**Product**
A freestanding stand that stores two bicycles, one above the other, each hung by its top tube from one upright.

**Who needs it**
People in flats and small houses who may not drill into walls. It also goes into garages with open roofs, so it can't rely on a ceiling.

**Goals**
- Carry two bicycles of up to 25 kg each without marking their paint.
- Fit top tubes up to 70 mm thick, sloping up to 8 degrees either way, with support points 340 to 400 mm apart.
- Let the tubes hang at 900 mm and 1,650 mm above the floor; each height is adjustable.
- Stay up when leaned forward 10 degrees with a 25 kg bicycle in either place.

**Size and mass**
- At most 2,250 mm high and 1,050 mm wide.
- Against a wall, the base reaches at most 460 mm into the room. Some customers will want it in the open room.
- At most 8 kg.
- No piece in the parcel longer than 1,200 mm.

**Use**
- Indoors, with wet bicycles dripping on it.
- Floors up to 10 mm out of level.
- The customer builds and adjusts it with at most two common hand tools.

**Must fit**
- Our clamp-on accessories for 45 mm round posts.

**Business**
- 20,000 a year.
- Middle of the market: cost matters, but it stands in view in the home.

**Maker**
- A maker of light metal household goods.
- No hand welding and no hand fitting.
- Special tools must pay back on this volume, so one piece should serve in several places where it can.

**Design reasoning**

**What the brief asks of the structure**

A 25 kg bicycle weighs 245 N, or 123 N a hook. The tubes hang about 155 mm ahead of the pole's axis.

- Upright, two bicycles bend the foot of the pole with 2 × 245 × 0.155 = 76 N m.
- About to tip forward, all 58 kg stands on the two front feet: 285 N each. They are 322 mm ahead of the pole, so its foot sees 569 × 0.322 = 183 N m.

**Decisions**

1. **Two legs along the wall, two under the bicycles.** Four legs in a cross would reach about 700 mm into the room. I lay the rear pair in one line along the wall and point the front pair out at 45 degrees. The base is then 417 mm deep and 912 mm wide. Two spare holes in each base plate let the rear legs turn out to a cross for the open room.

2. **One leg, used four times.** It is a 31.75 x 1.2 mm steel tube, 450 mm long, held by two M6 bolts between two plates. At the outer bolt hole, 285 N × 380 mm on a net section modulus of 615 mm³ gives 176 MPa, against 355 MPa yield. The bolts would flatten so thin a tube, so an aluminium brace inside it takes over after 0.1 mm.

3. **An aluminium pole with its nuts inside.** The accessories fix 45 mm. A steel tube with the same 1.6 mm wall would weigh 2.9 kg; the aluminium extrusion weighs about 1.8 kg, including four C-shaped ribs. Tapped at the lower end, the ribs take the four pole bolts. Counting the wall alone, 183 N m gives 80 MPa, against about 170 MPa yield.

4. **A pole joint that the customer can make.** A single pole would be 1,700 mm long, too long for the parcel. I split it into 1,075 and 625 mm. An inner joint of 26.92 mm slides 80 mm into each reamed end, and a band round each slit end makes the ribs grip it. The butted ends carry the weight. A cross pin 2 mm below the joint catches it if both bands are slack.

5. **A cradle that goes on from the side.** A closed ring can't pass the joint's bands, so the lower cradle would have to go on before the upper pole. Here a cast body holds one side of the pole and two hinged links the other. A barrel-nut pin in front, drawn sideways by the clamp bolt, closes them. Friction gives any height, which a row of holes would not.

6. **A saddle below the clamp.** The bicycle tips the cradle forward with 38 N m. A nylon saddle 56 mm lower leans on the pole and can take all of it: 38 / 0.056 = 680 N. Just under the hub's disc, 680 N × 26 mm on the 69 mm³ of the 26 x 4 mm tongue gives 256 MPa, against 355 MPa yield.

7. **Wire loops for arms.** Fully out, a hook acts 185 mm beyond its holder, which makes 22.7 N m. One round bar as heavy as two 7 mm rails would see about 240 MPa from this bending alone. A loop with its rails 29 mm apart and a welded zigzag web sees 20 MPa along the rails and 49 MPa of local bending where the web stops short of the holder. The hook's forward reach adds 52 MPa of torsion.

8. **Two bolts set span and tilt.** The arms overlap in the hub, one in front of the other, and slide past each other. The centre bolt squeezes both. Hook centres go from 320 to 415 mm apart; headed tails stop the arms. A second bolt in a curved slot stops the tilt at 10 degrees each way.

9. **Hooks that clear the hub.** The padded seat has a 35 mm radius for the 70 mm tube. It stands far enough forward for that tube to rest about 4 mm clear of the hub cap. The hook is 16 x 6 mm steel bar. At its tapped hole, 123 N × 63.5 mm on 60 mm³ gives 130 MPa.

10. **Screw feet.** An M8 stud runs in a rivet nut, because the leg's wall is too thin to tap. It levels by 13 mm in full thread, and a lock nut holds it.

**Making 20,000 a year**

- **Poles and brace:** extruded 6063-T6, sawn and drilled. The poles are reamed, slit and anodised. The screw ports are open to the inside, so the die needs no closed cores there.
- **Inner joint:** sawn from aluminium tube and turned, with a lead-in at each end.
- **Legs:** sawn, drilled in a jig and powder coated.
- **Base plates, cradle plate, tilt plate, hook bracket:** stamped S355. Bends keep an inside radius of at least one thickness.
- **Clamp body, links, bands, holder, spacer:** die-cast A380 with draft. Slides form the pole seats of body and links, which must have none.
- **Arms:** bent on a wire machine, resistance welded, then chromed.
- **Hooks:** bent flat bar, chromed, with pads moulded over them.
- **Cap, saddle, plugs:** injection moulded, with walls near 2 mm.
- **Pivot pin:** cold headed, drilled, tapped, hardened and zinc plated.
- **Feet:** rubber moulded over bought bolts.
- **Clamp knobs:** nylon moulded over bought bolts with knurled heads.
- **Collar:** sawn steel tube, zinc plated.
- **Bought:** screws, nuts, washers, rivet nuts, hinge pins, clips and the safety pin.

**Assembly**

In the factory:
1. Set the rivet nut in each leg, stake the brace, and fit plug and foot.
2. Pin the links to the clamp body. Stack the hub from the front: cradle plate with saddle, tilt plate, arm, spacer, arm, collar and holder. Fit both bolts, snap on the cap and bolt on the hooks.
3. Clamp the inner joint in the upper pole and press in the top cap. Fit safety pin and band to the lower pole.

By the customer:
1. Bolt the upper plate under the lower pole, then the legs between the plates. Level the feet.
2. Set the upper pole on and tighten the lower pole's band.
3. Hang each cradle on from the side, swing the links shut, and fit the pivot pin with its washer and bolt, then the clamp bolt, turned by its knob. Set height, span and tilt.

**Check against the brief**

| Target | Verdict |
|---|---|
| 25 kg each | To be tested; see the clamp below |
| Paint not marked | To be tested; pads cover the seats |
| 70 mm tubes | Met: the seat's radius is 35 mm |
| Slope 8 degrees | Met: 10 each way |
| Supports 340 to 400 mm apart | Met: 320 to 415 |
| Tubes at 900 and 1,650 mm | Met: the lower reaches 1,056 mm, the upper about 1,700 |
| 10 degree lean | Missed: about 8 with 25 kg on top alone |
| Height 2,250, width 1,050, depth 460 mm | Met: 1,763, 912 and 417; the new leg layout will take nearly all the depth |
| Open room | Not met yet: the legs turn out to a cross, but the forward lean is no better, about 8 degrees; the cross must be worked out with the new leg layout |
| 8 kg | Not shown: the estimate of 7.81 kg leaves only 0.19 kg and omits the new leg layout; it must be worked out again with that layout and confirmed on the scales; a pole 250 mm longer would add 0.25 × 1.81 / 1.7 = 0.27 kg and make 8.08, and this one still lets a thin tube hang at 1,650 mm |
| Longest piece 1,200 mm | Met: 1,075 |
| 10 mm levelling | Met: 13 |
| Two tools | Met: 5 mm hex key, 13 mm spanner |
| Wet bicycles | To be tested; exposed steel is painted, plated or chromed; the bolts of the pole's bands are zinc plated too, as blackened ones would rust |
| 45 mm accessories | Met: the pole is 45 mm |
| Cost | Not costed; the price, and whether the special tools pay back on 20,000 a year, must be worked out before release |

**Weak spots I must mend or prove**

- **Tipping.** With 25 kg on top at 1,650 mm, its mass taken at the tube, the common centre of mass is about 128 mm ahead of the pole and 1,420 mm up, so (322 − 128) / 1,420 gives 8 degrees. Raised to 1,700 mm, it tips 0.2 degrees sooner. Legs as long as the depth limit allows would gain less than 2 degrees. The heavier bicycle belongs low: alone there, at 900 mm, it tips at about 13 degrees. Empty, the stand tips backward from about 8 degrees, and the wall catches it. The front legs must point further forward, their feet at least 128 + 1,420 × tan 10° = 378 mm ahead of the pole, and the rear legs and the plates' rear edge must sit closer behind it to keep the depth, though the empty stand then tips backward sooner. That layout has to be worked out together with the cross, for 215 N m at the pole's foot, and tried at 10 degrees with 25 kg on top, as the sum leaves out how far the pole bends.
- **The cradle clamp.** At 8 N m it squeezes the pole with about 13 kN. I estimate 155 MPa in the pole's wall against 170, and the cast links are also highly stressed. This test comes first. About 2 N m would already resist 1 kN of slip, four times the load, so the torque can come down. But customers tighten by feel, and a hex key would let them pass 8 N m, so the clamp bolt has a 30 mm hand knob, moulded over its head so that no key fits. At 4 N m, about the most that fingers give such a knob, the wall sees half the stress, 78 MPa; grip and links must be tested with it.
- **The base plates** at the point of tipping need a load test.
- **One centre bolt** holds the hub and both arms, so slackening it to set the span also loosens the hub on its clamp. This stays open: the hub needs a fixing of its own to the clamp, so that the centre bolt frees only the arms.

The model that follows still lacks the new leg layout and the hub's own fixing. The stand shouldn't be released without them.

design.py (build123d, millimetres) builds the pieces and their assembly, and ends with product, the parts list, where each made piece names the folder of its shop programs. Its other words: bodies: what moves as one, the first standing still; joins: how the copies of a body hold; joints: a tree, each at 0 in the pose drawn; stops: copies that meet at the end of a range; order: each copy with the way it comes from, and how far; show: about six seconds of the product at work; carries: the load of its use; yearly: how many are made in a year; spec: the ratings, loads, sizes and flows of such a product. Part 1 of 2:

FILE: design.py
"""Freestanding stand for two bicycles: a two-part pole on four legs, with two adjustable cradles."""
from math import cos, degrees, radians, sin, sqrt, tan

from build123d import *


M6, M6_CORE, M6_CLEAR, M8, M8_PITCH = 6, 5, 6.6, 8, 1.25
HEAD_D, HEAD_H, WASHER_D, WASHER_BORE, WASHER_T, SPRING_T = 10, 6, 12, 6.4, 1.6, 0.5
BASE = (Align.CENTER, Align.CENTER, Align.MIN)

# Base: this K layout stands against a wall, as it tips backward from 8 degrees when empty; the heavier bicycle hangs low
PLATE_W, PLATE_T, PLATE_R, CORNER_HOLE = 125, 5, 12, 52.5
TAPPED_PLATE_T = 6  # one diameter of thread for the leg bolts
ACCESS_D = 8  # the hex key reaches the pole bolts through the lower plate
LEG_D, LEG_L, LEG_Z, LEG_SPLAY = 31.75, 450, 39, 45  # tube of 1 1/4 inch
LEG_WALL, LEG_HOLES = 1.2, (18.5, 49.5)
BRACE_W, BRACE_WALL, BRACE_CROWN, BRACE_PLAY = 11, 2, 3, 0.1  # bears while the leg is still elastic under its bolts
DIMPLE_AT, DIMPLE_R, DIMPLE_H = sum(LEG_HOLES) / 2, 4, 1.2  # staked into the brace's middle hole
FOOT_AT, FOOT_D, FOOT_TOP_D, FOOT_H, FOOT_R = 430, 31, 22, 14, 2
STUD_Z, STUD_L, FOOT_HOLLOW_D, FOOT_HOLLOW_H = 11.5, 35, 16, 3  # a foot levels by 13 mm in full thread
NUT_D, NUT_H, LOCK_NUT_H = 15, 1.5, 4
NUT_BODY_D, NUT_BODY_H, NUT_THREAD = 11, 14, 8  # an M8 rivet nut as set
PLUG_HEAD = 3
PLUG_L, PLUG_WALL, PLUG_BARBS, PLUG_SQUEEZE = 12, 1.6, (6, 0), 0.6

# Pole
POLE_D, LOWER_L, UPPER_L = 45, 1075, 625  # 45 mm: the standard face for cradles and accessories
TOP_CAP_D = 44.5  # lets the upper cradle slide off
POLE_WALL, PORT_SQUARE, RIB_D, RIB_GAP, PORT_THREAD = 1.6, 24.5, 10, 2.6, 28  # four C-shaped screw ports
SLIT_W, SLIT_L = 3, 18
RIB_BORE, SOCKET_D, SOCKET_L = 26.6, 27, 90  # between the ribs: as extruded, and as reamed H8 at the slit end
JOINT_D, JOINT_BORE, JOINT_L, JOINT_LEAD, LEAD_ANGLE = SOCKET_D - 0.08, 20, 160, 3, 30
SAFETY_D, SAFETY_L, SAFETY_SUNK, SAFETY_GAP = 6, 40, 1, 2  # catches the inner joint when both bands are slack
BAND_D, BAND_H, BAND_SEAM, BAND_EDGE, BAND_GAP = 53, 15.5, 1, 1.2, 5
BAND_BORE, BAND_LEAD = POLE_D + 0.3, 1  # bored; it slips over the pole while its bolt is slack
LUG_Y, LUG_SLOPE, LUG_R, PINCH_SEAT, PINCH_Y = -34, 22, 3, 12.5, -27

CRADLE_Z = (1032, 1700)
BODY_H, LINK_H, WRAP_D, WRAP_Y, CAST_DRAFT, SPOT_D = 18, 7, 70, -2.5, 3, 11
WRAP_BLEND, WRAP_WEB, POCKET_R, POCKET_W, POCKET_ARC = 60, 5, 28.5, 4, (109, 133)  # the body's arm is an H-section
SEAT_R = POLE_D / 2 + 0.25  # a slack clamp slides on a pole at the top of its tolerance
HINGE_Y, HINGE_EYE, HINGE_D, HINGE_HOLE = 33, 20, 8, 8.2  # the eyes clear the pole as the links swing open
HINGE_L, HINGE_HEAD_D, HINGE_HEAD_H, CLIP_D, CLIP_GROOVE, CLIP_T = 36, 14, 3, 14, 7, 0.9
END_FLOAT = 0.5  # both pins are longer than the three eyes, so that nothing pinches the links
PIN_Y, PIN_EYE, PIN_D, PIN_HOLE = -33.5, 27, 14, 14.2
TAKE_UP, RELEASE = 3, 1.5  # the pin's travel to close and to open, from where the seats touch the pole
PIN_HEAD_D, PIN_HEAD_H, PIN_THREAD = 18, 2.5, 9
NECK_W, NECK_WALL, NECK_FRONT, SHOULDER_Y, SIDE_SEAT = 30, 4, 7, -84, -32  # a boss at the side holds the knob clear of the body
KEY_W, KEY_H, KEY_L, KEY_R, KEY_PLAY = 14, 12, 3.5, 2, 0.3
THICK_WASHER_D, THICK_WASHER_T = 17, 3
KNOB_D, KNOB_BACK, KNOB_TOP, KNOB_WALL, FLUTE_R, FLUTE_DEPTH = 30, 1, 9, 2.2, 5, 2  # heights from the clamp bolt's seat

# Hub: its pieces are drawn with y up and z to the front; the centre bolt takes 5 N m
DISC_D, DISC_T, TONGUE_W, TONGUE_DROP, ANGLE_BOLT = 66, 4, 26, 56, 25
CLINCH_D, CLINCH_H, CLINCH_SHANK_D, CLINCH_SHANK_H = 11, 4, 8.7, 0.9  # the angle bolt's nut
SADDLE_W, SADDLE_H, SADDLE_Y = 38, 7, -36
TOE_W, TOE_L, SADDLE_WALL = 33.5, 22, 2  # the tongue's wide end under the saddle
PEG_D, PEG_HOLE, STAKE_D, STAKE_H, PEGS = 3.8, 4, 7.5, 1.5, [(9, -31), (-9, -31)]
TILT_T, TILT_W, TAB_H, TILT_LUG_W, TILT_LUG_R, RAIL_PLAY = 2.5, 47, 15, 24, 31.5, 0.3
HOLDER_T, HOLDER_W, HOLDER_NOTCH, BOSS_D, HOLDER_SPOT_D, HOLDER_SEAT = 7, 44, 23, 20, 13.5, 1
FLANGE_T, FLANGE_H, FLANGE_DRAFT = 4.5, 13, 2
GROOVE_R, GROOVE_H, SPACER_WEB = 3.6, 1.5, 1.5  # the rails lie in grooves of holder and spacer
COLLAR_D, COLLAR_WALL, COLLAR_L, TILT = 12, 2.5, 12.5, 10  # the collar brings the angle bolt's head up to its key hole
CAP_D, CAP_FRONT, CAP_BACK, CAP_R, KEYHOLE_D = 70, 33, -3.5, 6.5, 6.5
CAP_WALL, CAP_BEAD, CAP_NOTCH = 2.2, 0.5, 50

# Arms and hooks
RAIL_D, RAIL_PITCH, LOOP_X = 7, 29, 168
STOP_D, STOP_H = 9, 1.5  # a head on each tail meets the far tab, so that the arm can't be pulled out
WIRE = "structural steel S355"
WEB_D, WEB_R, WEB_SLOPE, WEB_END, WEB_BAYS = 3, 4.5, 38, 6, 4
HOOK_X = 160
ARM_TRAVEL = 47.5  # opens the span to 415, with the whole holder still on both arms
BRACKET_W, BRACKET_T, BRACKET_SLOPE, BRACKET_WRAP, BRACKET_LIP = 18, 2.5, 60, 100, 3
HOOK_W, HOOK_T, HOOK_TOP, HOOK_R, TUBE_D = 16, 6, 18, 12, 70  # the seat takes a frame tube of 70 mm
LOCK_WASHER_D, LOCK_WASHER_T = 11, 0.7
PAD_W, PAD_COVER, PAD_START = 22, 2, 4
PAD_PIN_D = 3  # pins of the pad's mould hold the hook by two cross holes, so that the cover stays even

LEG_BORE = LEG_D - 2 * LEG_WALL
LEG_PITCH = LEG_HOLES[1] - LEG_HOLES[0]
INNER_HOLE = CORNER_HOLE - LEG_PITCH / sqrt(2)
LEG_BOLTS = [(s * x, y) for s in (1, -1) for x, y in (
    (CORNER_HOLE, CORNER_HOLE), (CORNER_HOLE - LEG_PITCH, CORNER_HOLE), (CORNER_HOLE, -CORNER_HOLE), (INNER_HOLE, -INNER_HOLE))]
PLATE_HOLES = LEG_BOLTS + [(s * INNER_HOLE, INNER_HOLE) for s in (1, -1)]  # two spare holes for the X layout
PORTS = [(x * PORT_SQUARE / 2, y * PORT_SQUARE / 2) for x in (1, -1) for y in (1, -1)]
POLE_Z = LEG_Z + LEG_D / 2 + PLATE_T
JOINT_Z = POLE_Z + LOWER_L
JOINT_TIP_D = JOINT_D - 2 * JOINT_LEAD * tan(radians(LEAD_ANGLE))
SAFETY_AT = LOWER_L - (JOINT_L + SAFETY_D) / 2 - SAFETY_GAP
BAND_TOP = BAND_SEAM / 2 + BAND_H
CLAMP_TOP = BODY_H / 2 + LINK_H
PIN_L = 2 * CLAMP_TOP + END_FLOAT
PIN_TOP = PIN_L - CLAMP_TOP
ARM_H = RAIL_PITCH + RAIL_D
ARM_Z = DISC_T + TILT_T
SPACER_Z = ARM_Z + RAIL_D + SPACER_WEB / 2
HOLDER_Z = ARM_Z + 2 * RAIL_D + SPACER_WEB - GROOVE_H
FLANGE_Y = ARM_H / 2 + RAIL_PLAY
TAB_W = RAIL_PITCH - RAIL_D - 2 * RAIL_PLAY
TAB_X = TILT_W / 2 + 2 * TILT_T
TAIL_X = -(TAB_X + ARM_TRAVEL + STOP_H)
SLOT_ANGLE = TILT - degrees((M6_CLEAR - M6) / 2 / ANGLE_BOLT)
SADDLE_DROP = TONGUE_DROP + DISC_T / 2 + STAKE_H
TOE_R = POLE_D / 2 + SADDLE_WALL
NUT_Z = LEG_Z - LEG_D / 2 - NUT_H

# Centre lines of bent pieces: a number is a straight, a pair is a bend (degrees to the left, radius)
LOOP_PATH = [LOOP_X - TAIL_X, (180, RAIL_PITCH / 2), LOOP_X - TAIL_X]
WEB_RISE = RAIL_PITCH - RAIL_D - WEB_D
WEB_STRUT = (WEB_RISE - 2 * WEB_R * (1 - cos(radians(WEB_SLOPE)))) / sin(radians(WEB_SLOPE))
WEB_PATH = [WEB_END, (WEB_SLOPE, WEB_R),
            *[step for i in range(1, WEB_BAYS) for step in (WEB_STRUT, ((-1) ** i * 2 * WEB_SLOPE, WEB_R))],
            WEB_STRUT, (WEB_SLOPE, WEB_R), WEB_END]
HOOK_PATH = [35, (-45, HOOK_R), 26, (20, HOOK_R), 7, (-125, TUBE_D / 2 + PAD_COVER + HOOK_T / 2), 5]  # side view
BRACKET_R = 1.5 * BRACKET_T
BRACKET_EYE = (RAIL_D + BRACKET_T) / 2
BRACKET_RAMP = (BRACKET_EYE * cos(radians(BRACKET_SLOPE)) + (RAIL_D - BRACKET_T) / 2
                - BRACKET_R * (1 - cos(radians(BRACKET_SLOPE)))) / sin(radians(BRACKET_SLOPE))
BRACKET_FLAT = RAIL_PITCH / 2 - (BRACKET_R + BRACKET_EYE) * sin(radians(BRACKET_SLOPE)) - BRACKET_RAMP * cos(radians(BRACKET_SLOPE))
BRACKET_PATH = [BRACKET_FLAT, (BRACKET_SLOPE, BRACKET_R), BRACKET_RAMP, (-BRACKET_WRAP, BRACKET_EYE), BRACKET_LIP]
TAB_PATH = [(90, 1.5 * TILT_T), TAB_H - TILT_T]


def centre_line(steps, start, heading=(1, 0), plane=Plane.XY):
    """Straights and tangent bends, one after the other."""
    at, way = Vector(start), Vector(heading)
    with BuildLine() as line:
        for step in steps:
            edge = JernArc(at, way, step[1], step[0]) if isinstance(step, tuple) else Line(at, at + way * step)
            at, way = edge @ 1, edge % 1
    return plane * line.wire()


def strip(path, width, thickness, across=(1, 0, 0)):
    """Flat stock bent along a centre line."""
    with BuildPart() as part:
        with BuildSketch(Plane(path @ 0, x_dir=across, z_dir=path % 0)):
            Rectangle(width, thickness)
        sweep(path=path)
    return part.part


def wire(path, d):
    """Round wire bent along a centre line."""
    with BuildPart() as part:
        with BuildSketch(Plane(path @ 0, z_dir=path % 0)):
            Circle(d / 2)
        sweep(path=path)
    return part.part


def tube(d, bore, length):
    with BuildPart() as part:
        Cylinder(d / 2, length, align=BASE)
        Hole(bore / 2)
    return part.part


def cored(d, height):
    """A cast hole along z, narrowest at the parting."""
    with BuildPart() as part:
        Cone(d / 2, d / 2 + height / 2 * tan(radians(CAST_DRAFT)), height / 2, align=BASE)
        mirror(about=Plane.XY)
    return part.part


# ---------------------------------------------------------------- base
def base_plate(thickness, bolt_d, port_d):
    with BuildPart() as part:
        with BuildSketch():
            RectangleRounded(PLATE_W, PLATE_W, PLATE_R)
        extrude(amount=thickness)
        with Locations(*PLATE_HOLES):
            Hole(bolt_d / 2)
        with Locations(*PORTS):
            Hole(port_d / 2)
    return part.part


def make_upper_base_plate():
    """The pole's end and the heads of its bolts bear on masked metal, as paint would settle."""
    return base_plate(PLATE_T, M6_CLEAR, M6_CLEAR)


def make_lower_base_plate():
    return base_plate(TAPPED_PLATE_T, M6, ACCESS_D)  # tapped


def leg_tube():
    with BuildPart() as part:
        with BuildSketch(Plane.YZ):
            Circle(LEG_D / 2)
            Circle(LEG_BORE / 2, mode=Mode.SUBTRACT)
        extrude(amount=LEG_L)
        with Locations(*[(x, 0) for x in LEG_HOLES]):
            Hole(M6_CLEAR / 2)
        with Locations((FOOT_AT, 0, -LEG_D / 2)):
            Hole(NUT_BODY_D / 2, LEG_D / 4)
    return part.part


def make_leg():
    """A dimple keeps the brace from sliding and rolling."""
    punch = Pos(DIMPLE_AT, 0, LEG_D / 2 + DIMPLE_R - DIMPLE_H)
    with BuildPart() as part:
        with Locations(punch):
            Sphere(DIMPLE_R + LEG_WALL)
        with Locations(Rot(Y=90)):
            Cylinder(LEG_D / 2 - LEG_WALL / 2, LEG_L, mode=Mode.INTERSECT)
        add(leg_tube())
        with Locations(punch):
            Sphere(DIMPLE_R, mode=Mode.SUBTRACT)
    return part.part


def brace_section():
    with BuildSketch() as section:
        Circle((LEG_BORE - BRACE_PLAY) / 2)
        Rectangle(BRACE_W, LEG_BORE, mode=Mode.INTERSECT)
        fillet(section.vertices(), 0.5)
        RectangleRounded(BRACE_W - 2 * BRACE_WALL, LEG_BORE - 2 * BRACE_CROWN, 1.5, mode=Mode.SUBTRACT)
    return section.sketch


def make_leg_brace():
    """Its holes meet the leg's when it is flush with the leg's end."""
    with BuildPart() as part:
        extrude(Plane.YZ * brace_section(), sum(LEG_HOLES))
        with Locations(*[(x, 0) for x in (*LEG_HOLES, DIMPLE_AT)]):
            Hole(M6_CLEAR / 2)
    return part.part


def plug(head_d, bore):
    """A rounded head on a hollow spigot, whose soft barbs are pressed into a tube."""
    r, crest = bore / 2 - 0.3, (bore + PLUG_SQUEEZE) / 2
    barbs = [point for z in PLUG_BARBS for point in ((r, -z - 6), (crest, -z - 3), (crest, -z))]
    with BuildPart() as part:
        with BuildSketch(Plane.XZ) as section:
            Polygon((0, 0), (r - PLUG_WALL - 0.2, 0), (r - PLUG_WALL, -PLUG_L), *barbs,
                    (head_d / 2, 0), (head_d / 2 - 0.1, PLUG_HEAD), (0, PLUG_HEAD), align=None)
            fillet(section.vertices().group_by(Axis.Y)[-1].sort_by(Axis.X)[-1], 2)
            fillet(section.vertices().sort_by_distance((r - PLUG_WALL, 0))[0], 1)
        revolve()
    return part.part


def make_leg_plug():
    return plug(LEG_D, LEG_BORE)


def make_foot():
    with BuildPart() as part:
        Cone(FOOT_D / 2, FOOT_TOP_D / 2, FOOT_H, align=BASE)
        fillet(part.edges().filter_by(GeomType.CIRCLE), FOOT_R)
        Cone(FOOT_HOLLOW_D / 2, FOOT_HOLLOW_D / 2 - 1, FOOT_HOLLOW_H, align=BASE, mode=Mode.SUBTRACT)
        add(STUD_PLACE * make_foot_stud(), mode=Mode.SUBTRACT)
    return part.part


# ---------------------------------------------------------------- pole
def pole_section():
    with BuildSketch() as section:
        Circle(POLE_D / 2)
        Circle(POLE_D / 2 - POLE_WALL, mode=Mode.SUBTRACT)
        with Locations(*PORTS):
            Circle(RIB_D / 2)
            Circle(M6_CORE / 2, mode=Mode.SUBTRACT)
        Circle(RIB_BORE / 2, mode=Mode.SUBTRACT)
        for angle in (45, -45):
            Rectangle(PORT_SQUARE * sqrt(2), RIB_GAP, rotation=angle, mode=Mode.SUBTRACT)
        fillet([v for v in section.vertices() if abs(Vector(v).length - POLE_D / 2 + POLE_WALL) < 0.01], 0.6)
    return section.sketch


def pole(length, end):
    """Slit and reamed at z = end, where its band closes it on the inner joint."""
    with BuildPart() as part:
        extrude(pole_section(), length)
        with BuildSketch(Plane.XZ):
            with Locations((0, end)):
                SlotOverall(2 * SLIT_L, SLIT_W, rotation=90)
        extrude(amount=POLE_D, mode=Mode.SUBTRACT)
        with Locations((0, 0, end)):
            Cylinder(SOCKET_D / 2, 2 * SOCKET_L, mode=Mode.SUBTRACT)
    return part.part


def make_lower_pole():
    with BuildPart() as part:
        add(pole(LOWER_L, LOWER_L))
        with Locations(Pos(Z=SAFETY_AT) * SAFETY_PLACE):
            Hole(SAFETY_D / 2, SAFETY_L / 2 + SAFETY_SUNK)
            with Locations(Rot(X=180) * Pos(Z=SAFETY_L / 2 + SAFETY_SUNK)):
                Cone(SAFETY_D / 2, 0, 0.3 * SAFETY_D, align=BASE, mode=Mode.SUBTRACT)
        with Locations(*PORTS):
            Cylinder(M6 / 2, PORT_THREAD, align=BASE, mode=Mode.SUBTRACT)
    return part.part


def make_upper_pole():
    return pole(UPPER_L, 0)


def make_inner_joint():
    r, bore, tip = JOINT_D / 2, JOINT_BORE / 2, JOINT_TIP_D / 2
    with BuildPart() as part:
        with BuildSketch(Plane.XZ):
            Polygon((bore, 0), (tip, 0), (r, JOINT_LEAD), (r, JOINT_L - JOINT_LEAD), (tip, JOINT_L), (bore, JOINT_L), align=None)
        revolve()
    return part.part


def make_top_cap():
    return plug(TOP_CAP_D, RIB_BORE)


def band_outline():
    """A ring that runs out into its lug along two tangents."""
    x, y = BAND_D / 2 * cos(radians(LUG_SLOPE)), -BAND_D / 2 * sin(radians(LUG_SLOPE))
    front = x - (y - LUG_Y) * tan(radians(LUG_SLOPE))
    with BuildSketch() as plan:
        with BuildLine():
            ThreePointArc((x, y), (0, BAND_D / 2), (-x, y))
            FilletPolyline((-x, y), (-front, LUG_Y), (front, LUG_Y), (x, y), radius=LUG_R)
        make_face()
    return plan.sketch


def band_casting():
    with BuildPart() as part:
        extrude(band_outline(), BAND_H / 2, dir=(0, 0, 1), taper=CAST_DRAFT)
        fillet(part.edges().group_by(Axis.Z)[-1], BAND_EDGE)
        add(cored(BAND_BORE - 1.3, BAND_H), mode=Mode.SUBTRACT)
        chamfer(part.faces().sort_by(Axis.Z)[-1].inner_wires()[0].edges(), BAND_LEAD)
        with BuildSketch():
            Rectangle(BAND_GAP, POLE_D, align=(Align.CENTER, Align.MAX))
        extrude(amount=BAND_H / 2, taper=-CAST_DRAFT, mode=Mode.SUBTRACT)
        mirror(about=Plane.XY)
        with Locations(*PINCH_PLACES):
            Cone(SPOT_D / 2, SPOT_D / 2 + 1, 20, align=BASE, mode=Mode.SUBTRACT)
        fillet(part.faces().filter_by(Plane.YZ).edges(), 0.5)
    return part.part


def make_joint_clamp():
    """One band for each pole end: it closes the slit, so that the ribs grip the inner joint."""
    with BuildPart() as part:
        add(band_casting())
        Hole(BAND_BORE / 2)
        with Locations(PINCH_PLACES[0]):
            Hole(M6 / 2)
            Hole(M6_CLEAR / 2, PINCH_SEAT)
    return part.part


# ---------------------------------------------------------------- cradle clamp
def wrap_plan(side, eyes):
    """Half a disc on one side of the pole (1 right, -1 left), blended into its eyes."""
    with BuildSketch() as plan:
        with Locations((0, WRAP_Y)):
            Circle(WRAP_D / 2)
        split(bisect_by=Plane.YZ, keep=Keep.TOP if side > 0 else Keep.BOTTOM)
        for y, d in eyes:
            with Locations((0, y)):
                Circle(d / 2)
            fillet(plan.vertices().sort_by_distance((side * d / 2, y))[0], WRAP_BLEND)
    return plan.sketch


def mouth_plan(side, r):
    """A half round on one side, flaring to the other, where the pole goes in."""
    flare = POLE_D * tan(radians(CAST_DRAFT))
    with BuildSketch() as plan:
        with BuildLine():
            ThreePointArc((0, -r), (side * r, 0), (0, r))
            Polyline((0, r), (-side * POLE_D, r + flare), (-side * POLE_D, -r - flare), (0, -r))
        make_face()
    return plan.sketch


def seat_plan(side):
    """It touches the pole at its crown, and leaves play in front and behind."""
    return Pos(X=side * (POLE_D / 2 - SEAT_R)) * mouth_plan(side, SEAT_R)


def link_casting():
    with BuildPart() as part:
        extrude(wrap_plan(1, [(HINGE_Y, HINGE_EYE), (PIN_Y, PIN_EYE)]), LINK_H / 2, dir=(0, 0, 1), taper=CAST_DRAFT)
        mirror(about=Plane.XY)
        extrude(seat_plan(1), LINK_H, both=True, mode=Mode.SUBTRACT)
        for y, d in ((HINGE_Y, HINGE_HOLE), (PIN_Y, PIN_HOLE)):
            add(Pos(Y=y) * cored(d - 1.2, LINK_H), mode=Mode.SUBTRACT)
    return part.part


def make_clamp_link():
    with BuildPart() as part:
        add(link_casting())
        for y, d in ((HINGE_Y, HINGE_HOLE), (PIN_Y, PIN_HOLE)):
            with Locations((0, y)):
                Hole(d / 2)
    return part.part

def body_casting():
    lean = BODY_H / 2 * tan(radians(CAST_DRAFT))
    window = (SHOULDER_Y + NECK_FRONT, PIN_Y - PIN_HOLE / 2 - NECK_WALL)
    middle = CenterArc((0, 0), POCKET_R, *POCKET_ARC)
    with BuildPart() as part:
        with BuildSketch() as plan:
            add(wrap_plan(-1, [(HINGE_Y, HINGE_EYE)]))
            Rectangle(NECK_W, 1 - SHOULDER_Y, align=(Align.CENTER, Align.MAX))
            fillet(plan.vertices().sort_by_distance((-NECK_W / 2, PIN_Y))[0], NECK_W / 2)
        extrude(amount=BODY_H / 2, taper=CAST_DRAFT)
        split(bisect_by=Plane.XZ.offset(-SHOULDER_Y), keep=Keep.BOTTOM)
        with BuildSketch(Plane.XY.offset(BODY_H / 2)):
            with Locations(((RELEASE - TAKE_UP) / 2, PIN_Y)):
                SlotCenterToCenter(TAKE_UP + RELEASE, PIN_HOLE + 2 * lean)
            with Locations((0, sum(window) / 2)):
                RectangleRounded(NECK_W - 2 * NECK_WALL + 2 * lean, window[1] - window[0] + 2 * lean, 3)
        extrude(amount=-BODY_H / 2, taper=CAST_DRAFT, mode=Mode.SUBTRACT)
        with BuildSketch(Plane.XY.offset(BODY_H / 2)):
            SlotArc(middle, POCKET_W)
        extrude(amount=(WRAP_WEB - BODY_H) / 2, taper=CAST_DRAFT, mode=Mode.SUBTRACT)
        fillet(part.faces().filter_by(Plane.XY).sort_by(Axis.Z)[1].edges(), 0.8)
        mirror(about=Plane.XY)
        with BuildSketch(Plane.XZ.offset(-SHOULDER_Y)):
            RectangleRounded(KEY_W, KEY_H, KEY_R)
        extrude(amount=KEY_L, taper=CAST_DRAFT)
        fillet(part.faces().filter_by(Plane.XZ).sort_by(Axis.Y)[1].inner_wires()[0].edges(), 0.5)
        extrude(seat_plan(-1), BODY_H, both=True, mode=Mode.SUBTRACT)
        add(Pos(Y=HINGE_Y) * cored(HINGE_HOLE - 1.5, BODY_H), mode=Mode.SUBTRACT)
        with Locations(SIDE_PLACE):
            Cylinder(SPOT_D / 2, -SIDE_SEAT - (NECK_W - NECK_WALL) / 2, align=(Align.CENTER, Align.CENTER, Align.MAX))
    return part.part


def make_clamp_body():
    with BuildPart() as part:
        add(body_casting())
        with Locations((0, HINGE_Y)):
            Hole(HINGE_HOLE / 2)
        with Locations(SIDE_PLACE):
            Hole(M6_CLEAR / 2, -SIDE_SEAT)
        with Locations(HUB * Pos(Z=KEY_L)):
            Hole(M6 / 2, KEY_L + NECK_FRONT + 1)
    return part.part


def make_pivot_pin():
    """A barrel nut: the clamp bolt draws it along the body's slot, which pulls the links tight on the pole. The pin bolt seats on its end."""
    with BuildPart() as part:
        Cylinder(PIN_D / 2, PIN_L, align=BASE)
        with Locations((0, 0, -PIN_HEAD_H)):
            Cylinder(PIN_HEAD_D / 2, PIN_HEAD_H, align=BASE)
        fillet(part.edges().group_by(Axis.Z)[0] + part.edges().group_by(Axis.Z)[-1], 0.5)
        with Locations(Pos(Z=CLAMP_TOP) * Rot(Y=90)):
            Hole(M6 / 2)
        with Locations((0, 0, PIN_L)):
            Hole(M6 / 2, PIN_THREAD)
            Hole(M6_CORE / 2, PIN_THREAD + 1.5)
    return part.part


def make_clamp_knob():
    """Moulded over the clamp bolt's head; it fills the socket, so that no hex key can overtighten the clamp."""
    r, hub = KNOB_D / 2, HEAD_D / 2 + KNOB_WALL
    rim, web = r - FLUTE_DEPTH - KNOB_WALL, KNOB_TOP - KNOB_WALL
    with BuildPart() as part:
        with BuildSketch(Plane.XZ) as section:
            Polygon((0, KNOB_BACK), (hub, KNOB_BACK), (hub + 0.1, web), (rim - 0.1, web), (rim, KNOB_BACK),
                    (r, KNOB_BACK), (r - 0.2, KNOB_TOP), (0, KNOB_TOP), align=None)
            fillet(section.vertices().group_by(Axis.Y)[-1].sort_by(Axis.X)[-1], 2)
        revolve()
        with PolarLocations(r - FLUTE_DEPTH + FLUTE_R, 6):
            Cone(FLUTE_R, FLUTE_R + 0.3, KNOB_TOP + 1, align=BASE, mode=Mode.SUBTRACT)
        add(make_cap_screw(35), mode=Mode.SUBTRACT)
    return part.part


# ---------------------------------------------------------------- hub
def disc_plan():
    """The flat front of the cradle plate, down to the tongue's bend."""
    with BuildSketch() as plan:
        Circle(DISC_D / 2)
        Rectangle(TONGUE_W, TONGUE_DROP - 1.5 * DISC_T, align=(Align.CENTER, Align.MAX))
        fillet(plan.vertices().filter_by_position(Axis.Y, -DISC_D / 2, -1), DISC_T / 2)
    return plan.sketch


def tongue_plan():
    """The level part of the tongue, about the pole's axis."""
    with BuildSketch() as plan:
        with Locations((0, SHOULDER_Y + DISC_T)):
            Rectangle(TONGUE_W, -SHOULDER_Y - DISC_T, align=(Align.CENTER, Align.MIN))
        with Locations((0, SADDLE_Y - 1)):
            Rectangle(TOE_W, TOE_L, align=(Align.CENTER, Align.MIN))
        add(mouth_plan(-1, TOE_R), mode=Mode.SUBTRACT)
        fillet([v for v in plan.vertices() if abs(v.X) > 1 and v.Y > SHOULDER_Y + DISC_T + 1], DISC_T / 2.5)
        with Locations(*PEGS):
            Circle(PEG_HOLE / 2, mode=Mode.SUBTRACT)
    return plan.sketch


def make_cradle_plate():
    with BuildPart() as part:
        extrude(disc_plan(), DISC_T)
        add(strip(centre_line([(90, 1.5 * DISC_T)], (1.5 * DISC_T - TONGUE_DROP, DISC_T / 2), (-1, 0), Plane.YZ), TONGUE_W, DISC_T))
        extrude(HUB.inverse() * Pos(Z=-TONGUE_DROP) * tongue_plan(), DISC_T / 2, both=True)
        with BuildSketch():
            RectangleRounded(KEY_W + 2 * KEY_PLAY, KEY_H + 2 * KEY_PLAY, KEY_R)  # keyed to the clamp
        extrude(amount=DISC_T, mode=Mode.SUBTRACT)
        with Locations((0, -ANGLE_BOLT)):
            Hole(CLINCH_SHANK_D / 2)
    return part.part


def saddle_moulding(peg_l):
    """A shoe over the end of the tongue, which leans on the pole; like the clamp body it is open to the right."""
    top = DISC_T / 2 + SADDLE_WALL
    with BuildPart() as part:
        with BuildSketch(Plane.XY.offset(top - SADDLE_H)) as plan:
            with Locations((0, SADDLE_Y)):
                Rectangle(SADDLE_W, TOE_L + SADDLE_WALL, align=(Align.CENTER, Align.MIN))
            add(mouth_plan(-1, POLE_D / 2), mode=Mode.SUBTRACT)
            fillet([v for v in plan.vertices() if abs(v.X) > 1], 1)
        extrude(amount=SADDLE_H, taper=0.6)
        with BuildSketch(Plane.XY.offset(DISC_T / 2)) as pocket:
            with Locations((0, 2 * SADDLE_Y)):
                Rectangle(TOE_W + 0.4, -2 * SADDLE_Y, align=(Align.CENTER, Align.MIN))
            add(mouth_plan(-1, TOE_R), mode=Mode.SUBTRACT)
            fillet([v for v in pocket.vertices() if abs(v.X) > 1], 1)
        extrude(amount=-SADDLE_H, taper=-0.6, mode=Mode.SUBTRACT)
        with BuildSketch(Plane.XY.offset(DISC_T / 2)):
            with Locations(*PEGS):
                Circle(PEG_D / 2)
        extrude(amount=-peg_l, taper=0.6)
    return part.part


def make_saddle():
    """Its pegs are hot-staked under the tongue."""
    with BuildPart() as part:
        add(saddle_moulding(DISC_T))
        with Locations(*[(x, y, -(DISC_T + STAKE_H) / 2) for x, y in PEGS]):
            Cylinder(STAKE_D / 2, STAKE_H)
    return part.part


def tilt_plan():
    """The flat of the tilt plate, with the lug for the angle bolt."""
    with BuildSketch() as plan:
        Circle(TILT_LUG_R)
        Rectangle(TILT_LUG_W, TILT_LUG_R, align=(Align.CENTER, Align.MAX), mode=Mode.INTERSECT)
        Rectangle(TILT_W, ARM_H)
        fillet(plan.vertices(), 2)
    return plan.sketch


def tilt_slot():
    with BuildSketch() as slot:
        with BuildLine(mode=Mode.PRIVATE) as arc:
            CenterArc((0, 0), ANGLE_BOLT, -90 - SLOT_ANGLE, 2 * SLOT_ANGLE)
        SlotArc(arc.wire(), M6_CLEAR)
    return slot.sketch


def make_tilt_plate():
    """It lies on the cradle plate and under the arms; two tabs run between their rails."""
    with BuildPart() as part:
        extrude(tilt_plan(), TILT_T)
        add(strip(centre_line(TAB_PATH, (TILT_W / 2, TILT_T / 2), plane=Plane.XZ), TAB_W, TILT_T, (0, 1, 0)))
        mirror(about=Plane.YZ)
        Hole(M6_CLEAR / 2)
        extrude(tilt_slot(), TILT_T, both=True, mode=Mode.SUBTRACT)
    return part.part


def grooves(floor, length):
    """For both rails, open downward from the height of their floor."""
    with BuildPart() as part:
        with BuildSketch(Plane.YZ):
            with Locations((0, floor - GROOVE_R)):
                with GridLocations(RAIL_PITCH, 0, 2, 1):
                    Circle(GROOVE_R)
        extrude(amount=length / 2, both=True)
    return part.part


def make_arm_spacer():
    """It lies between the two arms, round the holder's boss, and seats the rails of both."""
    half = SPACER_WEB / 2 + GROOVE_H
    with BuildPart() as part:
        with BuildSketch():
            RectangleRounded(HOLDER_W, ARM_H, 0.5)
        extrude(amount=-half, taper=FLANGE_DRAFT)
        add(grooves(-SPACER_WEB / 2, 2 * HOLDER_W), mode=Mode.SUBTRACT)
        mirror(about=Plane.XY)
        add(cored(BOSS_D + 2 * RAIL_PLAY, 2 * half), mode=Mode.SUBTRACT)
    return part.part


def make_arm_holder():
    """A bridge that presses on both rails; its flanges keep them from spreading."""
    with BuildPart() as part:
        with BuildSketch() as plan:
            Rectangle(HOLDER_W, 2 * (FLANGE_Y + FLANGE_T))
            with Locations((0, -ANGLE_BOLT)):
                Rectangle(HOLDER_NOTCH, COLLAR_D + 3, mode=Mode.SUBTRACT)
            fillet(plan.vertices(), 1.5)
        extrude(amount=HOLDER_T, taper=FLANGE_DRAFT)
        with BuildSketch():
            add(plan.sketch)
            Rectangle(2 * HOLDER_W, 2 * FLANGE_Y, mode=Mode.SUBTRACT)
        extrude(amount=-FLANGE_H, taper=FLANGE_DRAFT)
        with Locations(Rot(X=180)):
            Cone(BOSS_D / 2, BOSS_D / 2 - 0.4, HOLDER_T - HOLDER_SEAT, align=BASE)
        with Locations(Pos(Z=HOLDER_SEAT)):
            Cone(HOLDER_SPOT_D / 2, HOLDER_SPOT_D / 2 + 0.4, HOLDER_T, align=BASE, mode=Mode.SUBTRACT)
            Cone(M6_CLEAR / 2 + 0.4, M6_CLEAR / 2, HOLDER_T, align=(Align.CENTER, Align.CENTER, Align.MAX), mode=Mode.SUBTRACT)
        roots = part.edges().filter_by_position(Axis.Z, -0.01, HOLDER_SEAT + 0.01)
        fillet([e for e in roots if abs(abs(e.center().Y) - FLANGE_Y) < 0.01 or e.is_closed and e.radius > M6], 0.5)
        add(grooves(GROOVE_H, 2 * HOLDER_W), mode=Mode.SUBTRACT)
    return part.part


def make_collar():
    return tube(COLLAR_D, COLLAR_D - 2 * COLLAR_WALL, COLLAR_L)


def cap_outside():
    with BuildPart() as part:
        with Locations((0, 0, CAP_BACK)):
            Cone(CAP_D / 2, CAP_D / 2 - 0.6, CAP_FRONT - CAP_BACK, align=BASE)
        fillet(part.edges().sort_by(Axis.Z)[-1], CAP_R)
    return part.part


def make_hub_cap():
    r, inside, top = DISC_D / 2, CAP_D / 2 - 0.5 - CAP_WALL, CAP_FRONT - CAP_WALL
    with BuildPart() as part:
        add(cap_outside())
        with BuildSketch(Plane.XZ) as hollow:  # a ledge and a bead hold the cradle plate's rim; the bead has a ramp each way
            Polygon((0, CAP_BACK), (r + 0.3, CAP_BACK), (r - CAP_BEAD + 0.05, -1.4), (r - CAP_BEAD, -0.9), (r + 0.15, -0.1),
                    (r + 0.1, DISC_T), (inside + 0.15, DISC_T), (inside - 0.3, top), (0, top), align=None)
            fillet(hollow.vertices().group_by(Axis.Y)[-1].sort_by(Axis.X)[-1], CAP_R - CAP_WALL)
        revolve(mode=Mode.SUBTRACT)
        with BuildSketch(Plane.XY.offset(CAP_BACK)):  # notches for the arms
            Rectangle(2 * CAP_D, CAP_NOTCH)
        extrude(amount=SPACER_Z + (SPACER_WEB + RAIL_D + STOP_D) / 2 + 0.5 - CAP_BACK, taper=1, mode=Mode.SUBTRACT)
        with BuildSketch(Plane.XY.offset(CAP_BACK)):
            Rectangle(TONGUE_W + 1, CAP_D, align=(Align.CENTER, Align.MAX))
        extrude(amount=DISC_T + 0.5 - CAP_BACK, taper=1, mode=Mode.SUBTRACT)
        with Locations((0, 0), (0, -ANGLE_BOLT)):
            Hole(KEYHOLE_D / 2)
    return part.part


# ---------------------------------------------------------------- arms and hooks
def make_arm_loop():
    with BuildPart() as part:
        add(wire(centre_line(LOOP_PATH, LOOP_START), RAIL_D))
        with BuildSketch(Plane.YZ.offset(TAIL_X)):
            with GridLocations(RAIL_PITCH, 0, 2, 1):
                Circle(STOP_D / 2)
        extrude(amount=STOP_H)
    return part.part


def make_arm_web():
    return wire(centre_line(WEB_PATH, WEB_START), WEB_D)


def make_hook_bracket():
    with BuildPart() as part:
        add(strip(centre_line(BRACKET_PATH, (0, BRACKET_T / 2), plane=Plane.YZ), BRACKET_W, BRACKET_T))
        mirror(about=Plane.XZ)
        Hole(M6_CLEAR / 2)
    return part.part


def hook_line():
    return centre_line(HOOK_PATH, HOOK_START, (-1, 0), Plane.YZ)


def pad_pins():
    """Across the hook, under the middle of its seat and where its tip begins."""
    seat = hook_line().order_edges()[-2]
    return [Pos(at) * Rot(Y=90) for at in (seat.arc_center - Vector(0, seat.radius, 0), seat @ 1)]


def make_hook():
    with BuildPart() as part:
        add(strip(hook_line(), HOOK_W, HOOK_T))
        Hole(M6 / 2)  # tapped
        with Locations(*pad_pins()):
            Hole(PAD_PIN_D / 2)
    return part.part


def make_hook_pad():
    slope = hook_line().order_edges()[2]
    start = Plane.YZ.to_local_coords(slope @ 0 + (slope % 0) * PAD_START)
    heading = Plane.YZ.to_local_coords(slope % 0)
    path = centre_line([HOOK_PATH[2] - PAD_START, *HOOK_PATH[3:-1], HOOK_PATH[-1] + PAD_COVER], start, heading, Plane.YZ)
    w, t = PAD_W / 2, HOOK_T / 2 + PAD_COVER
    with BuildPart() as part:
        with BuildSketch(Plane(path @ 0, x_dir=(1, 0, 0), z_dir=path % 0)) as section:
            Polygon((0, -t), (w, 0.2 - t), (w, t - 0.2), (0, t), (-w, t - 0.2), (-w, 0.2 - t), align=None)
            fillet([v for v in section.vertices() if abs(v.X) > 1], 2.5)
        sweep(path=path)
        fillet(part.faces().sort_by_distance(path @ 1)[0].edges(), 1.5)
        add(make_hook(), mode=Mode.SUBTRACT)
        with Locations(*pad_pins()):
            Hole(PAD_PIN_D / 2)
    return part.part


# ---------------------------------------------------------------- bought parts
def make_cap_screw(length):
    with BuildPart() as part:
        Cylinder(HEAD_D / 2, HEAD_H, align=BASE)
        chamfer(part.edges().sort_by(Axis.Z)[-1], 0.5)
        with Locations((0, 0, -length)):
            Cylinder(M6 / 2, length, align=BASE)
        with BuildSketch(Plane.XY.offset(HEAD_H)):
            RegularPolygon(2.5, 6, major_radius=False)
        extrude(amount=-3.3, mode=Mode.SUBTRACT)
    return part.part


def m8_hexagon(height):
    with BuildPart() as part:
        with BuildSketch():
            RegularPolygon(6.5, 6, major_radius=False)
        extrude(amount=height)
    return part.part


def make_foot_stud():
    with BuildPart() as part:
        add(m8_hexagon(5.3))
        Cylinder(M8 / 2, STUD_L, align=(Align.CENTER, Align.CENTER, Align.MAX))
    return part.part


def make_lock_nut():
    with BuildPart() as part:
        add(m8_hexagon(LOCK_NUT_H))
        Hole(M8 / 2)
    return part.part


def make_rivet_nut():
    with BuildPart() as part:
        Cylinder(NUT_D / 2, NUT_H, align=BASE)
        Cylinder(NUT_BODY_D / 2, NUT_H + NUT_BODY_H, align=BASE)  # without the bulge that setting raises inside the leg
        Hole(M8 / 2)
        Cylinder(NUT_BODY_D / 2 - 0.8, NUT_H + NUT_BODY_H - NUT_THREAD, align=BASE, mode=Mode.SUBTRACT)
    return part.part


def make_clinch_nut():
    with BuildPart() as part:
        Cylinder(CLINCH_D / 2, CLINCH_H, align=BASE)
        Cylinder(CLINCH_SHANK_D / 2, 2 * CLINCH_SHANK_H)
        Hole(M6 / 2)
    return part.part


def make_spring_pin():
    with BuildPart() as part:
        Cylinder(SAFETY_D / 2, SAFETY_L)
        chamfer(part.edges().filter_by(GeomType.CIRCLE), 0.3)
        Hole(SAFETY_D / 2 - 1.2)
    return part.part


def make_hinge_pin():
    with BuildPart() as part:
        Cylinder(HINGE_HEAD_D / 2, HINGE_HEAD_H, align=BASE)
        Cylinder(HINGE_D / 2, HINGE_L, align=(Align.CENTER, Align.CENTER, Align.MAX))
        chamfer(part.edges().group_by(Axis.Z)[0] + part.edges().group_by(Axis.Z)[-1], 0.8)
        add(Pos(Z=-PIN_L - CLIP_T - 0.05) * tube(CLIP_D, CLIP_GROOVE, CLIP_T + 0.05), mode=Mode.SUBTRACT)
    return part.part


def make_hinge_clip():
    with BuildPart() as part:
        add(tube(CLIP_D, CLIP_GROOVE, CLIP_T))
        Box(CLIP_D, 0.85 * CLIP_GROOVE, CLIP_T, align=(Align.MIN, Align.CENTER, Align.MIN), mode=Mode.SUBTRACT)
    return part.part


STUD_PLACE = Pos(Z=STUD_Z) * Rot(X=180)
SAFETY_PLACE = Rot(Z=45) * Pos(X=(POLE_D - SAFETY_L) / 2 - SAFETY_SUNK) * Rot(Y=90)  # through two ribs
PINCH_PLACES = [Pos(s * PINCH_SEAT, PINCH_Y) * Rot(Y=s * 90) for s in (1, -1)]  # the bolt's head and its tip
SIDE_PLACE = Pos(SIDE_SEAT, PIN_Y) * Rot(Y=-90)
HUB = Pos(Y=SHOULDER_Y) * Rot(X=90)
LOOP_START = (TAIL_X, -RAIL_PITCH / 2)
WEB_START = (TAB_X, -WEB_RISE / 2)
HOOK_START = (HOOK_TOP, -HOOK_T / 2)

if __name__ == "__main__":
    legs = [Pos(s * CORNER_HOLE, y, LEG_Z) * Rot(Z=90 - s * turn) * Pos(X=-LEG_HOLES[1])
            for y, turn in ((CORNER_HOLE, 90), (-CORNER_HOLE, 90 + LEG_SPLAY)) for s in (1, -1)]
    feet = [leg * Pos(FOOT_AT, 0, -LEG_Z) for leg in legs]
    bands = [Pos(Z=JOINT_Z + s * (BAND_H + BAND_SEAM) / 2) for s in (-1, 1)]
    cradles = [Pos(Z=z) for z in CRADLE_Z]
    hubs = [cradle * HUB for cradle in cradles]
    hub_bolts = [hub * seat for seat in (Pos(Z=HOLDER_Z + HOLDER_SEAT), Pos(0, -ANGLE_BOLT, ARM_Z + COLLAR_L)) for hub in hubs]
    sides = [(s, SPACER_Z - s * (RAIL_D + SPACER_WEB) / 2) for s in (1, -1)]  # the left arm lies in front of the right one
    arms = [hub * Pos(Z=z) * Rot(Y=90 - s * 90) for hub in hubs for s, z in sides]
    hooks = [hub * Pos(s * HOOK_X, 0, z - RAIL_D / 2) for hub in hubs for s, z in sides]

    leg, brace, leg_plug, foot, stud = make_leg(), make_leg_brace(), make_leg_plug(), make_foot(), make_foot_stud()
    rivet_nut, lock_nut, clinch_nut, band = make_rivet_nut(), make_lock_nut(), make_clinch_nut(), make_joint_clamp()
    body, link, pin, hinge_pin, clip = make_clamp_body(), make_clamp_link(), make_pivot_pin(), make_hinge_pin(), make_hinge_clip()
    plate, saddle, tilt_plate, knob = make_cradle_plate(), make_saddle(), make_tilt_plate(), make_clamp_knob()
    spacer, holder, collar, cap = make_arm_spacer(), make_arm_holder(), make_collar(), make_hub_cap()
    loop, web, bracket, hook, pad = make_arm_loop(), make_arm_web(), make_hook_bracket(), make_hook(), make_hook_pad()
    screw = {length: make_cap_screw(length) for length in (10, 25, 30, 35, 45)}
    washer, spring_washer = tube(WASHER_D, WASHER_BORE, WASHER_T), tube(WASHER_D, WASHER_BORE, SPRING_T)

    thick_washer, lock_washer = tube(THICK_WASHER_D, WASHER_BORE, THICK_WASHER_T), tube(LOCK_WASHER_D, WASHER_BORE, LOCK_WASHER_T)

    assembly = Compound(children=[
        Pos(Z=LEG_Z - LEG_D / 2 - TAPPED_PLATE_T) * make_lower_base_plate(),  # Lower base plate-1
        Pos(Z=POLE_Z - PLATE_T) * make_upper_base_plate(),  # Upper base plate-1
        *[at * leg for at in legs],  # Leg
        *[at * brace for at in legs],  # Leg brace
        *[at * Pos(X=LEG_L) * Rot(Y=90) * leg_plug for at in legs],  # Leg plug
        *[at * Pos(Z=NUT_Z) * rivet_nut for at in feet],  # Rivet nut
        *[at * Pos(Z=NUT_Z - LOCK_NUT_H) * lock_nut for at in feet],  # Lock nut

        *[at * STUD_PLACE * stud for at in feet],  # Foot stud
        *[at * foot for at in feet],  # Foot
        *[Pos(x, y, POLE_Z) * washer for x, y in LEG_BOLTS],  # Leg washer
        *[Pos(x, y, POLE_Z + WASHER_T) * spring_washer for x, y in LEG_BOLTS],  # Spring washer
        *[Pos(x, y, POLE_Z + WASHER_T + SPRING_T) * screw[45] for x, y in LEG_BOLTS],  # Leg bolt
        *[Pos(x, y, POLE_Z - PLATE_T) * Rot(X=180) * screw[30] for x, y in PORTS],  # Pole bolt
        Pos(Z=POLE_Z) * make_lower_pole(),  # Lower pole-1
        Pos(Z=POLE_Z + SAFETY_AT) * SAFETY_PLACE * make_spring_pin(),  # Safety pin-1
        Pos(Z=JOINT_Z - JOINT_L / 2) * make_inner_joint(),  # Inner joint-1
        Pos(Z=JOINT_Z) * make_upper_pole(),  # Upper pole-1
        Pos(Z=JOINT_Z + UPPER_L) * make_top_cap(),  # Top cap-1
        *[at * band for at in bands],  # Joint clamp
        *[at * PINCH_PLACES[0] * screw[25] for at in bands],  # Pinch bolt
        *[at * body for at in cradles],  # Clamp body
        *[at * Pos(Z=s * (BODY_H + LINK_H) / 2) * link for at in cradles for s in (-1, 1)],  # Clamp link
        *[at * Pos(0, HINGE_Y, CLAMP_TOP) * hinge_pin for at in cradles],  # Hinge pin
        *[at * Pos(0, HINGE_Y, -PIN_TOP - CLIP_T) * Rot(Z=-90) * clip for at in cradles],  # Hinge clip
        *[at * Pos(0, PIN_Y, -CLAMP_TOP) * pin for at in cradles],  # Pivot pin
        *[at * Pos(0, PIN_Y, PIN_TOP) * thick_washer for at in cradles],  # Pin washer
        *[at * Pos(0, PIN_Y, PIN_TOP + THICK_WASHER_T) * screw[10] for at in cradles],  # Pin bolt
        *[at * SIDE_PLACE * screw[35] for at in cradles],  # Clamp bolt
        *[at * SIDE_PLACE * knob for at in cradles],  # Clamp knob
        *[at * plate for at in hubs],  # Cradle plate
        *[at * Pos(Z=-TONGUE_DROP) * saddle for at in cradles],  # Saddle
        *[at * Pos(Y=-ANGLE_BOLT) * Rot(X=180) * clinch_nut for at in hubs],  # Clinch nut
        *[at * Pos(Z=DISC_T) * tilt_plate for at in hubs],  # Tilt plate
        *[at * Pos(0, -ANGLE_BOLT, ARM_Z) * collar for at in hubs],  # Collar
        *[at * Pos(Z=SPACER_Z) * spacer for at in hubs],  # Arm spacer
        *[at * Pos(Z=HOLDER_Z) * holder for at in hubs],  # Arm holder
        *[at * washer for at in hub_bolts],  # Hub washer
        *[at * Pos(Z=WASHER_T) * spring_washer for at in hub_bolts],  # Hub spring washer
        *[at * Pos(Z=WASHER_T + SPRING_T) * screw[30] for at in hub_bolts[:2]],  # Centre bolt
        *[at * Pos(Z=WASHER_T + SPRING_T) * screw[25] for at in hub_bolts[2:]],  # Angle bolt
        *[at * cap for at in hubs],  # Hub cap
        *[at * loop for at in arms],  # Arm loop
        *[at * web for at in arms],  # Arm web
        *[at * bracket for at in hooks],  # Hook bracket
        *[at * hook for at in hooks],  # Hook
        *[at * pad for at in hooks],  # Hook pad
        *[at * Pos(Z=BRACKET_T) * lock_washer for at in hooks],  # Hook washer
        *[at * Pos(Z=BRACKET_T + LOCK_WASHER_T) * screw[10] for at in hooks],  # Hook bolt
    ])


def made(name, material, finish, **more):
    return {name: {"folder": name.lower().replace(" ", "_"), "material": material, "finish": finish, **more}}


def copies(name, *numbers):
    return [f"{name}-{n}" for n in numbers]


def put(names, way=None, travel=None):
    return {"put": names, "from": way, "travel": travel} if way else {"put": names}


UP, DOWN, RIGHT, LEFT, FRONT, BACK = [0, 0, 1], [0, 0, -1], [1, 0, 0], [-1, 0, 0], [0, -1, 0], [0, 1, 0]
STEEL, PROFILE, DIE_CAST = "mild steel S235", "aluminium 6063-T6", "aluminium A380"
STRONG_STEEL = "structural steel S355"  # as strip it is the cold-forming grade S355MC
FOUR, EIGHT = range(1, 5), range(1, 9)
LEG_WAYS, PIN_WAY = [RIGHT, LEFT, [1, -1, 0], [-1, -1, 0]], [1, 1, 0]
FRONT_FOOT = CORNER_HOLE + (FOOT_AT - LEG_HOLES[1]) / sqrt(2)
REAR_FOOT = CORNER_HOLE + FOOT_AT - LEG_HOLES[1]
FOOT_SPOTS = [(REAR_FOOT, CORNER_HOLE), (-REAR_FOOT, CORNER_HOLE), (FRONT_FOOT, -FRONT_FOOT), (-FRONT_FOOT, -FRONT_FOOT)]
LOCK_TURN = 360 * (NUT_Z - LOCK_NUT_H - FOOT_H) / M8_PITCH
FOOT_OUT = 360 * STUD_L / M8_PITCH
LINKS_OPEN = 110  # degrees, at which the pole passes the links
HOOK_DROP = HOOK_T / 2 + PAD_COVER - hook_line().bounding_box().min.Y
HEIGHTS = [  # from the legs up to the joint clamp; from the joint clamp up until the cradle is off the top
    [LEG_Z + LEG_D / 2 + HOOK_DROP - CRADLE_Z[0], JOINT_Z - BAND_TOP - (CRADLE_Z[0] + PIN_TOP + THICK_WASHER_T + HEAD_H)],
    [z + SADDLE_DROP - CRADLE_Z[1] for z in (JOINT_Z + BAND_TOP, JOINT_Z + UPPER_L + PLUG_HEAD)]]
bodies, joints, stops, joins, order, hanging = {"frame": ["Lower pole-1"]}, [], [], [], [], []

for n, way, spot in zip(FOUR, LEG_WAYS, FOOT_SPOTS):
    bodies |= {f"foot {n}": [f"Foot-{n}", f"Foot stud-{n}"], f"lock nut {n}": [f"Lock nut-{n}"]}
    thread = {"type": "screw", "at": [*spot, 0], "axis": DOWN, "pitch": M8_PITCH, "holds_by": [f"Lock nut-{n}", f"Rivet nut-{n}"]}
    joints += [{"name": f"level {n}", "on": "frame", "moves": f"foot {n}", **thread, "range": [-LOCK_TURN, FOOT_OUT],
                "after": {f"lock {n}": LOCK_TURN}, "comes_out": True, "lifted": True},
               {"name": f"lock {n}", "on": f"foot {n}", "moves": f"lock nut {n}", **thread, "range": [0, LOCK_TURN]}]
    stops += [{"joint": f"{joint} {n}", "at": at, "between": [f"Lock nut-{n}", f"{piece}-{n}"]}
              for joint, at, piece in (("lock", 0, "Rivet nut"), ("lock", LOCK_TURN, "Foot"), ("level", -LOCK_TURN, "Rivet nut"))]
    joins += [[f"Rivet nut-{n}", f"Leg-{n}", "crimp"], [f"Leg plug-{n}", f"Leg-{n}", "press"], [f"Foot-{n}", f"Foot stud-{n}", "overmould"],
              [f"Arm web-{n}", f"Arm loop-{n}", "weld"], [f"Hook bracket-{n}", f"Arm loop-{n}", "weld"],  # resistance welds
              [f"Hook pad-{n}", f"Hook-{n}", "overmould"], [f"Leg-{n}", f"Leg brace-{n}", "stake"]]
    order += [
        {"group": f"foot {n}", "steps": [put([f"Foot stud-{n}"]), put([f"Foot-{n}"], DOWN, 15), put([f"Lock nut-{n}"], UP, 35)]},
        {"group": f"leg {n}", "steps": [
            put([f"Leg-{n}"]), put([f"Rivet nut-{n}"], DOWN, 20), put([f"Leg brace-{n}"], [-v for v in way], 70),
            put([f"Leg plug-{n}"], way, 20), put([f"@foot {n}"], DOWN, 30)]},
        {"group": f"arm {n}", "steps": [put([f"Arm loop-{n}"]), put([f"Arm web-{n}"], FRONT, 10), put([f"Hook bracket-{n}"], FRONT, 15)]},
        {"group": f"hook {n}", "steps": [put([f"Hook-{n}"]), put([f"Hook pad-{n}"], FRONT, 120)]}]
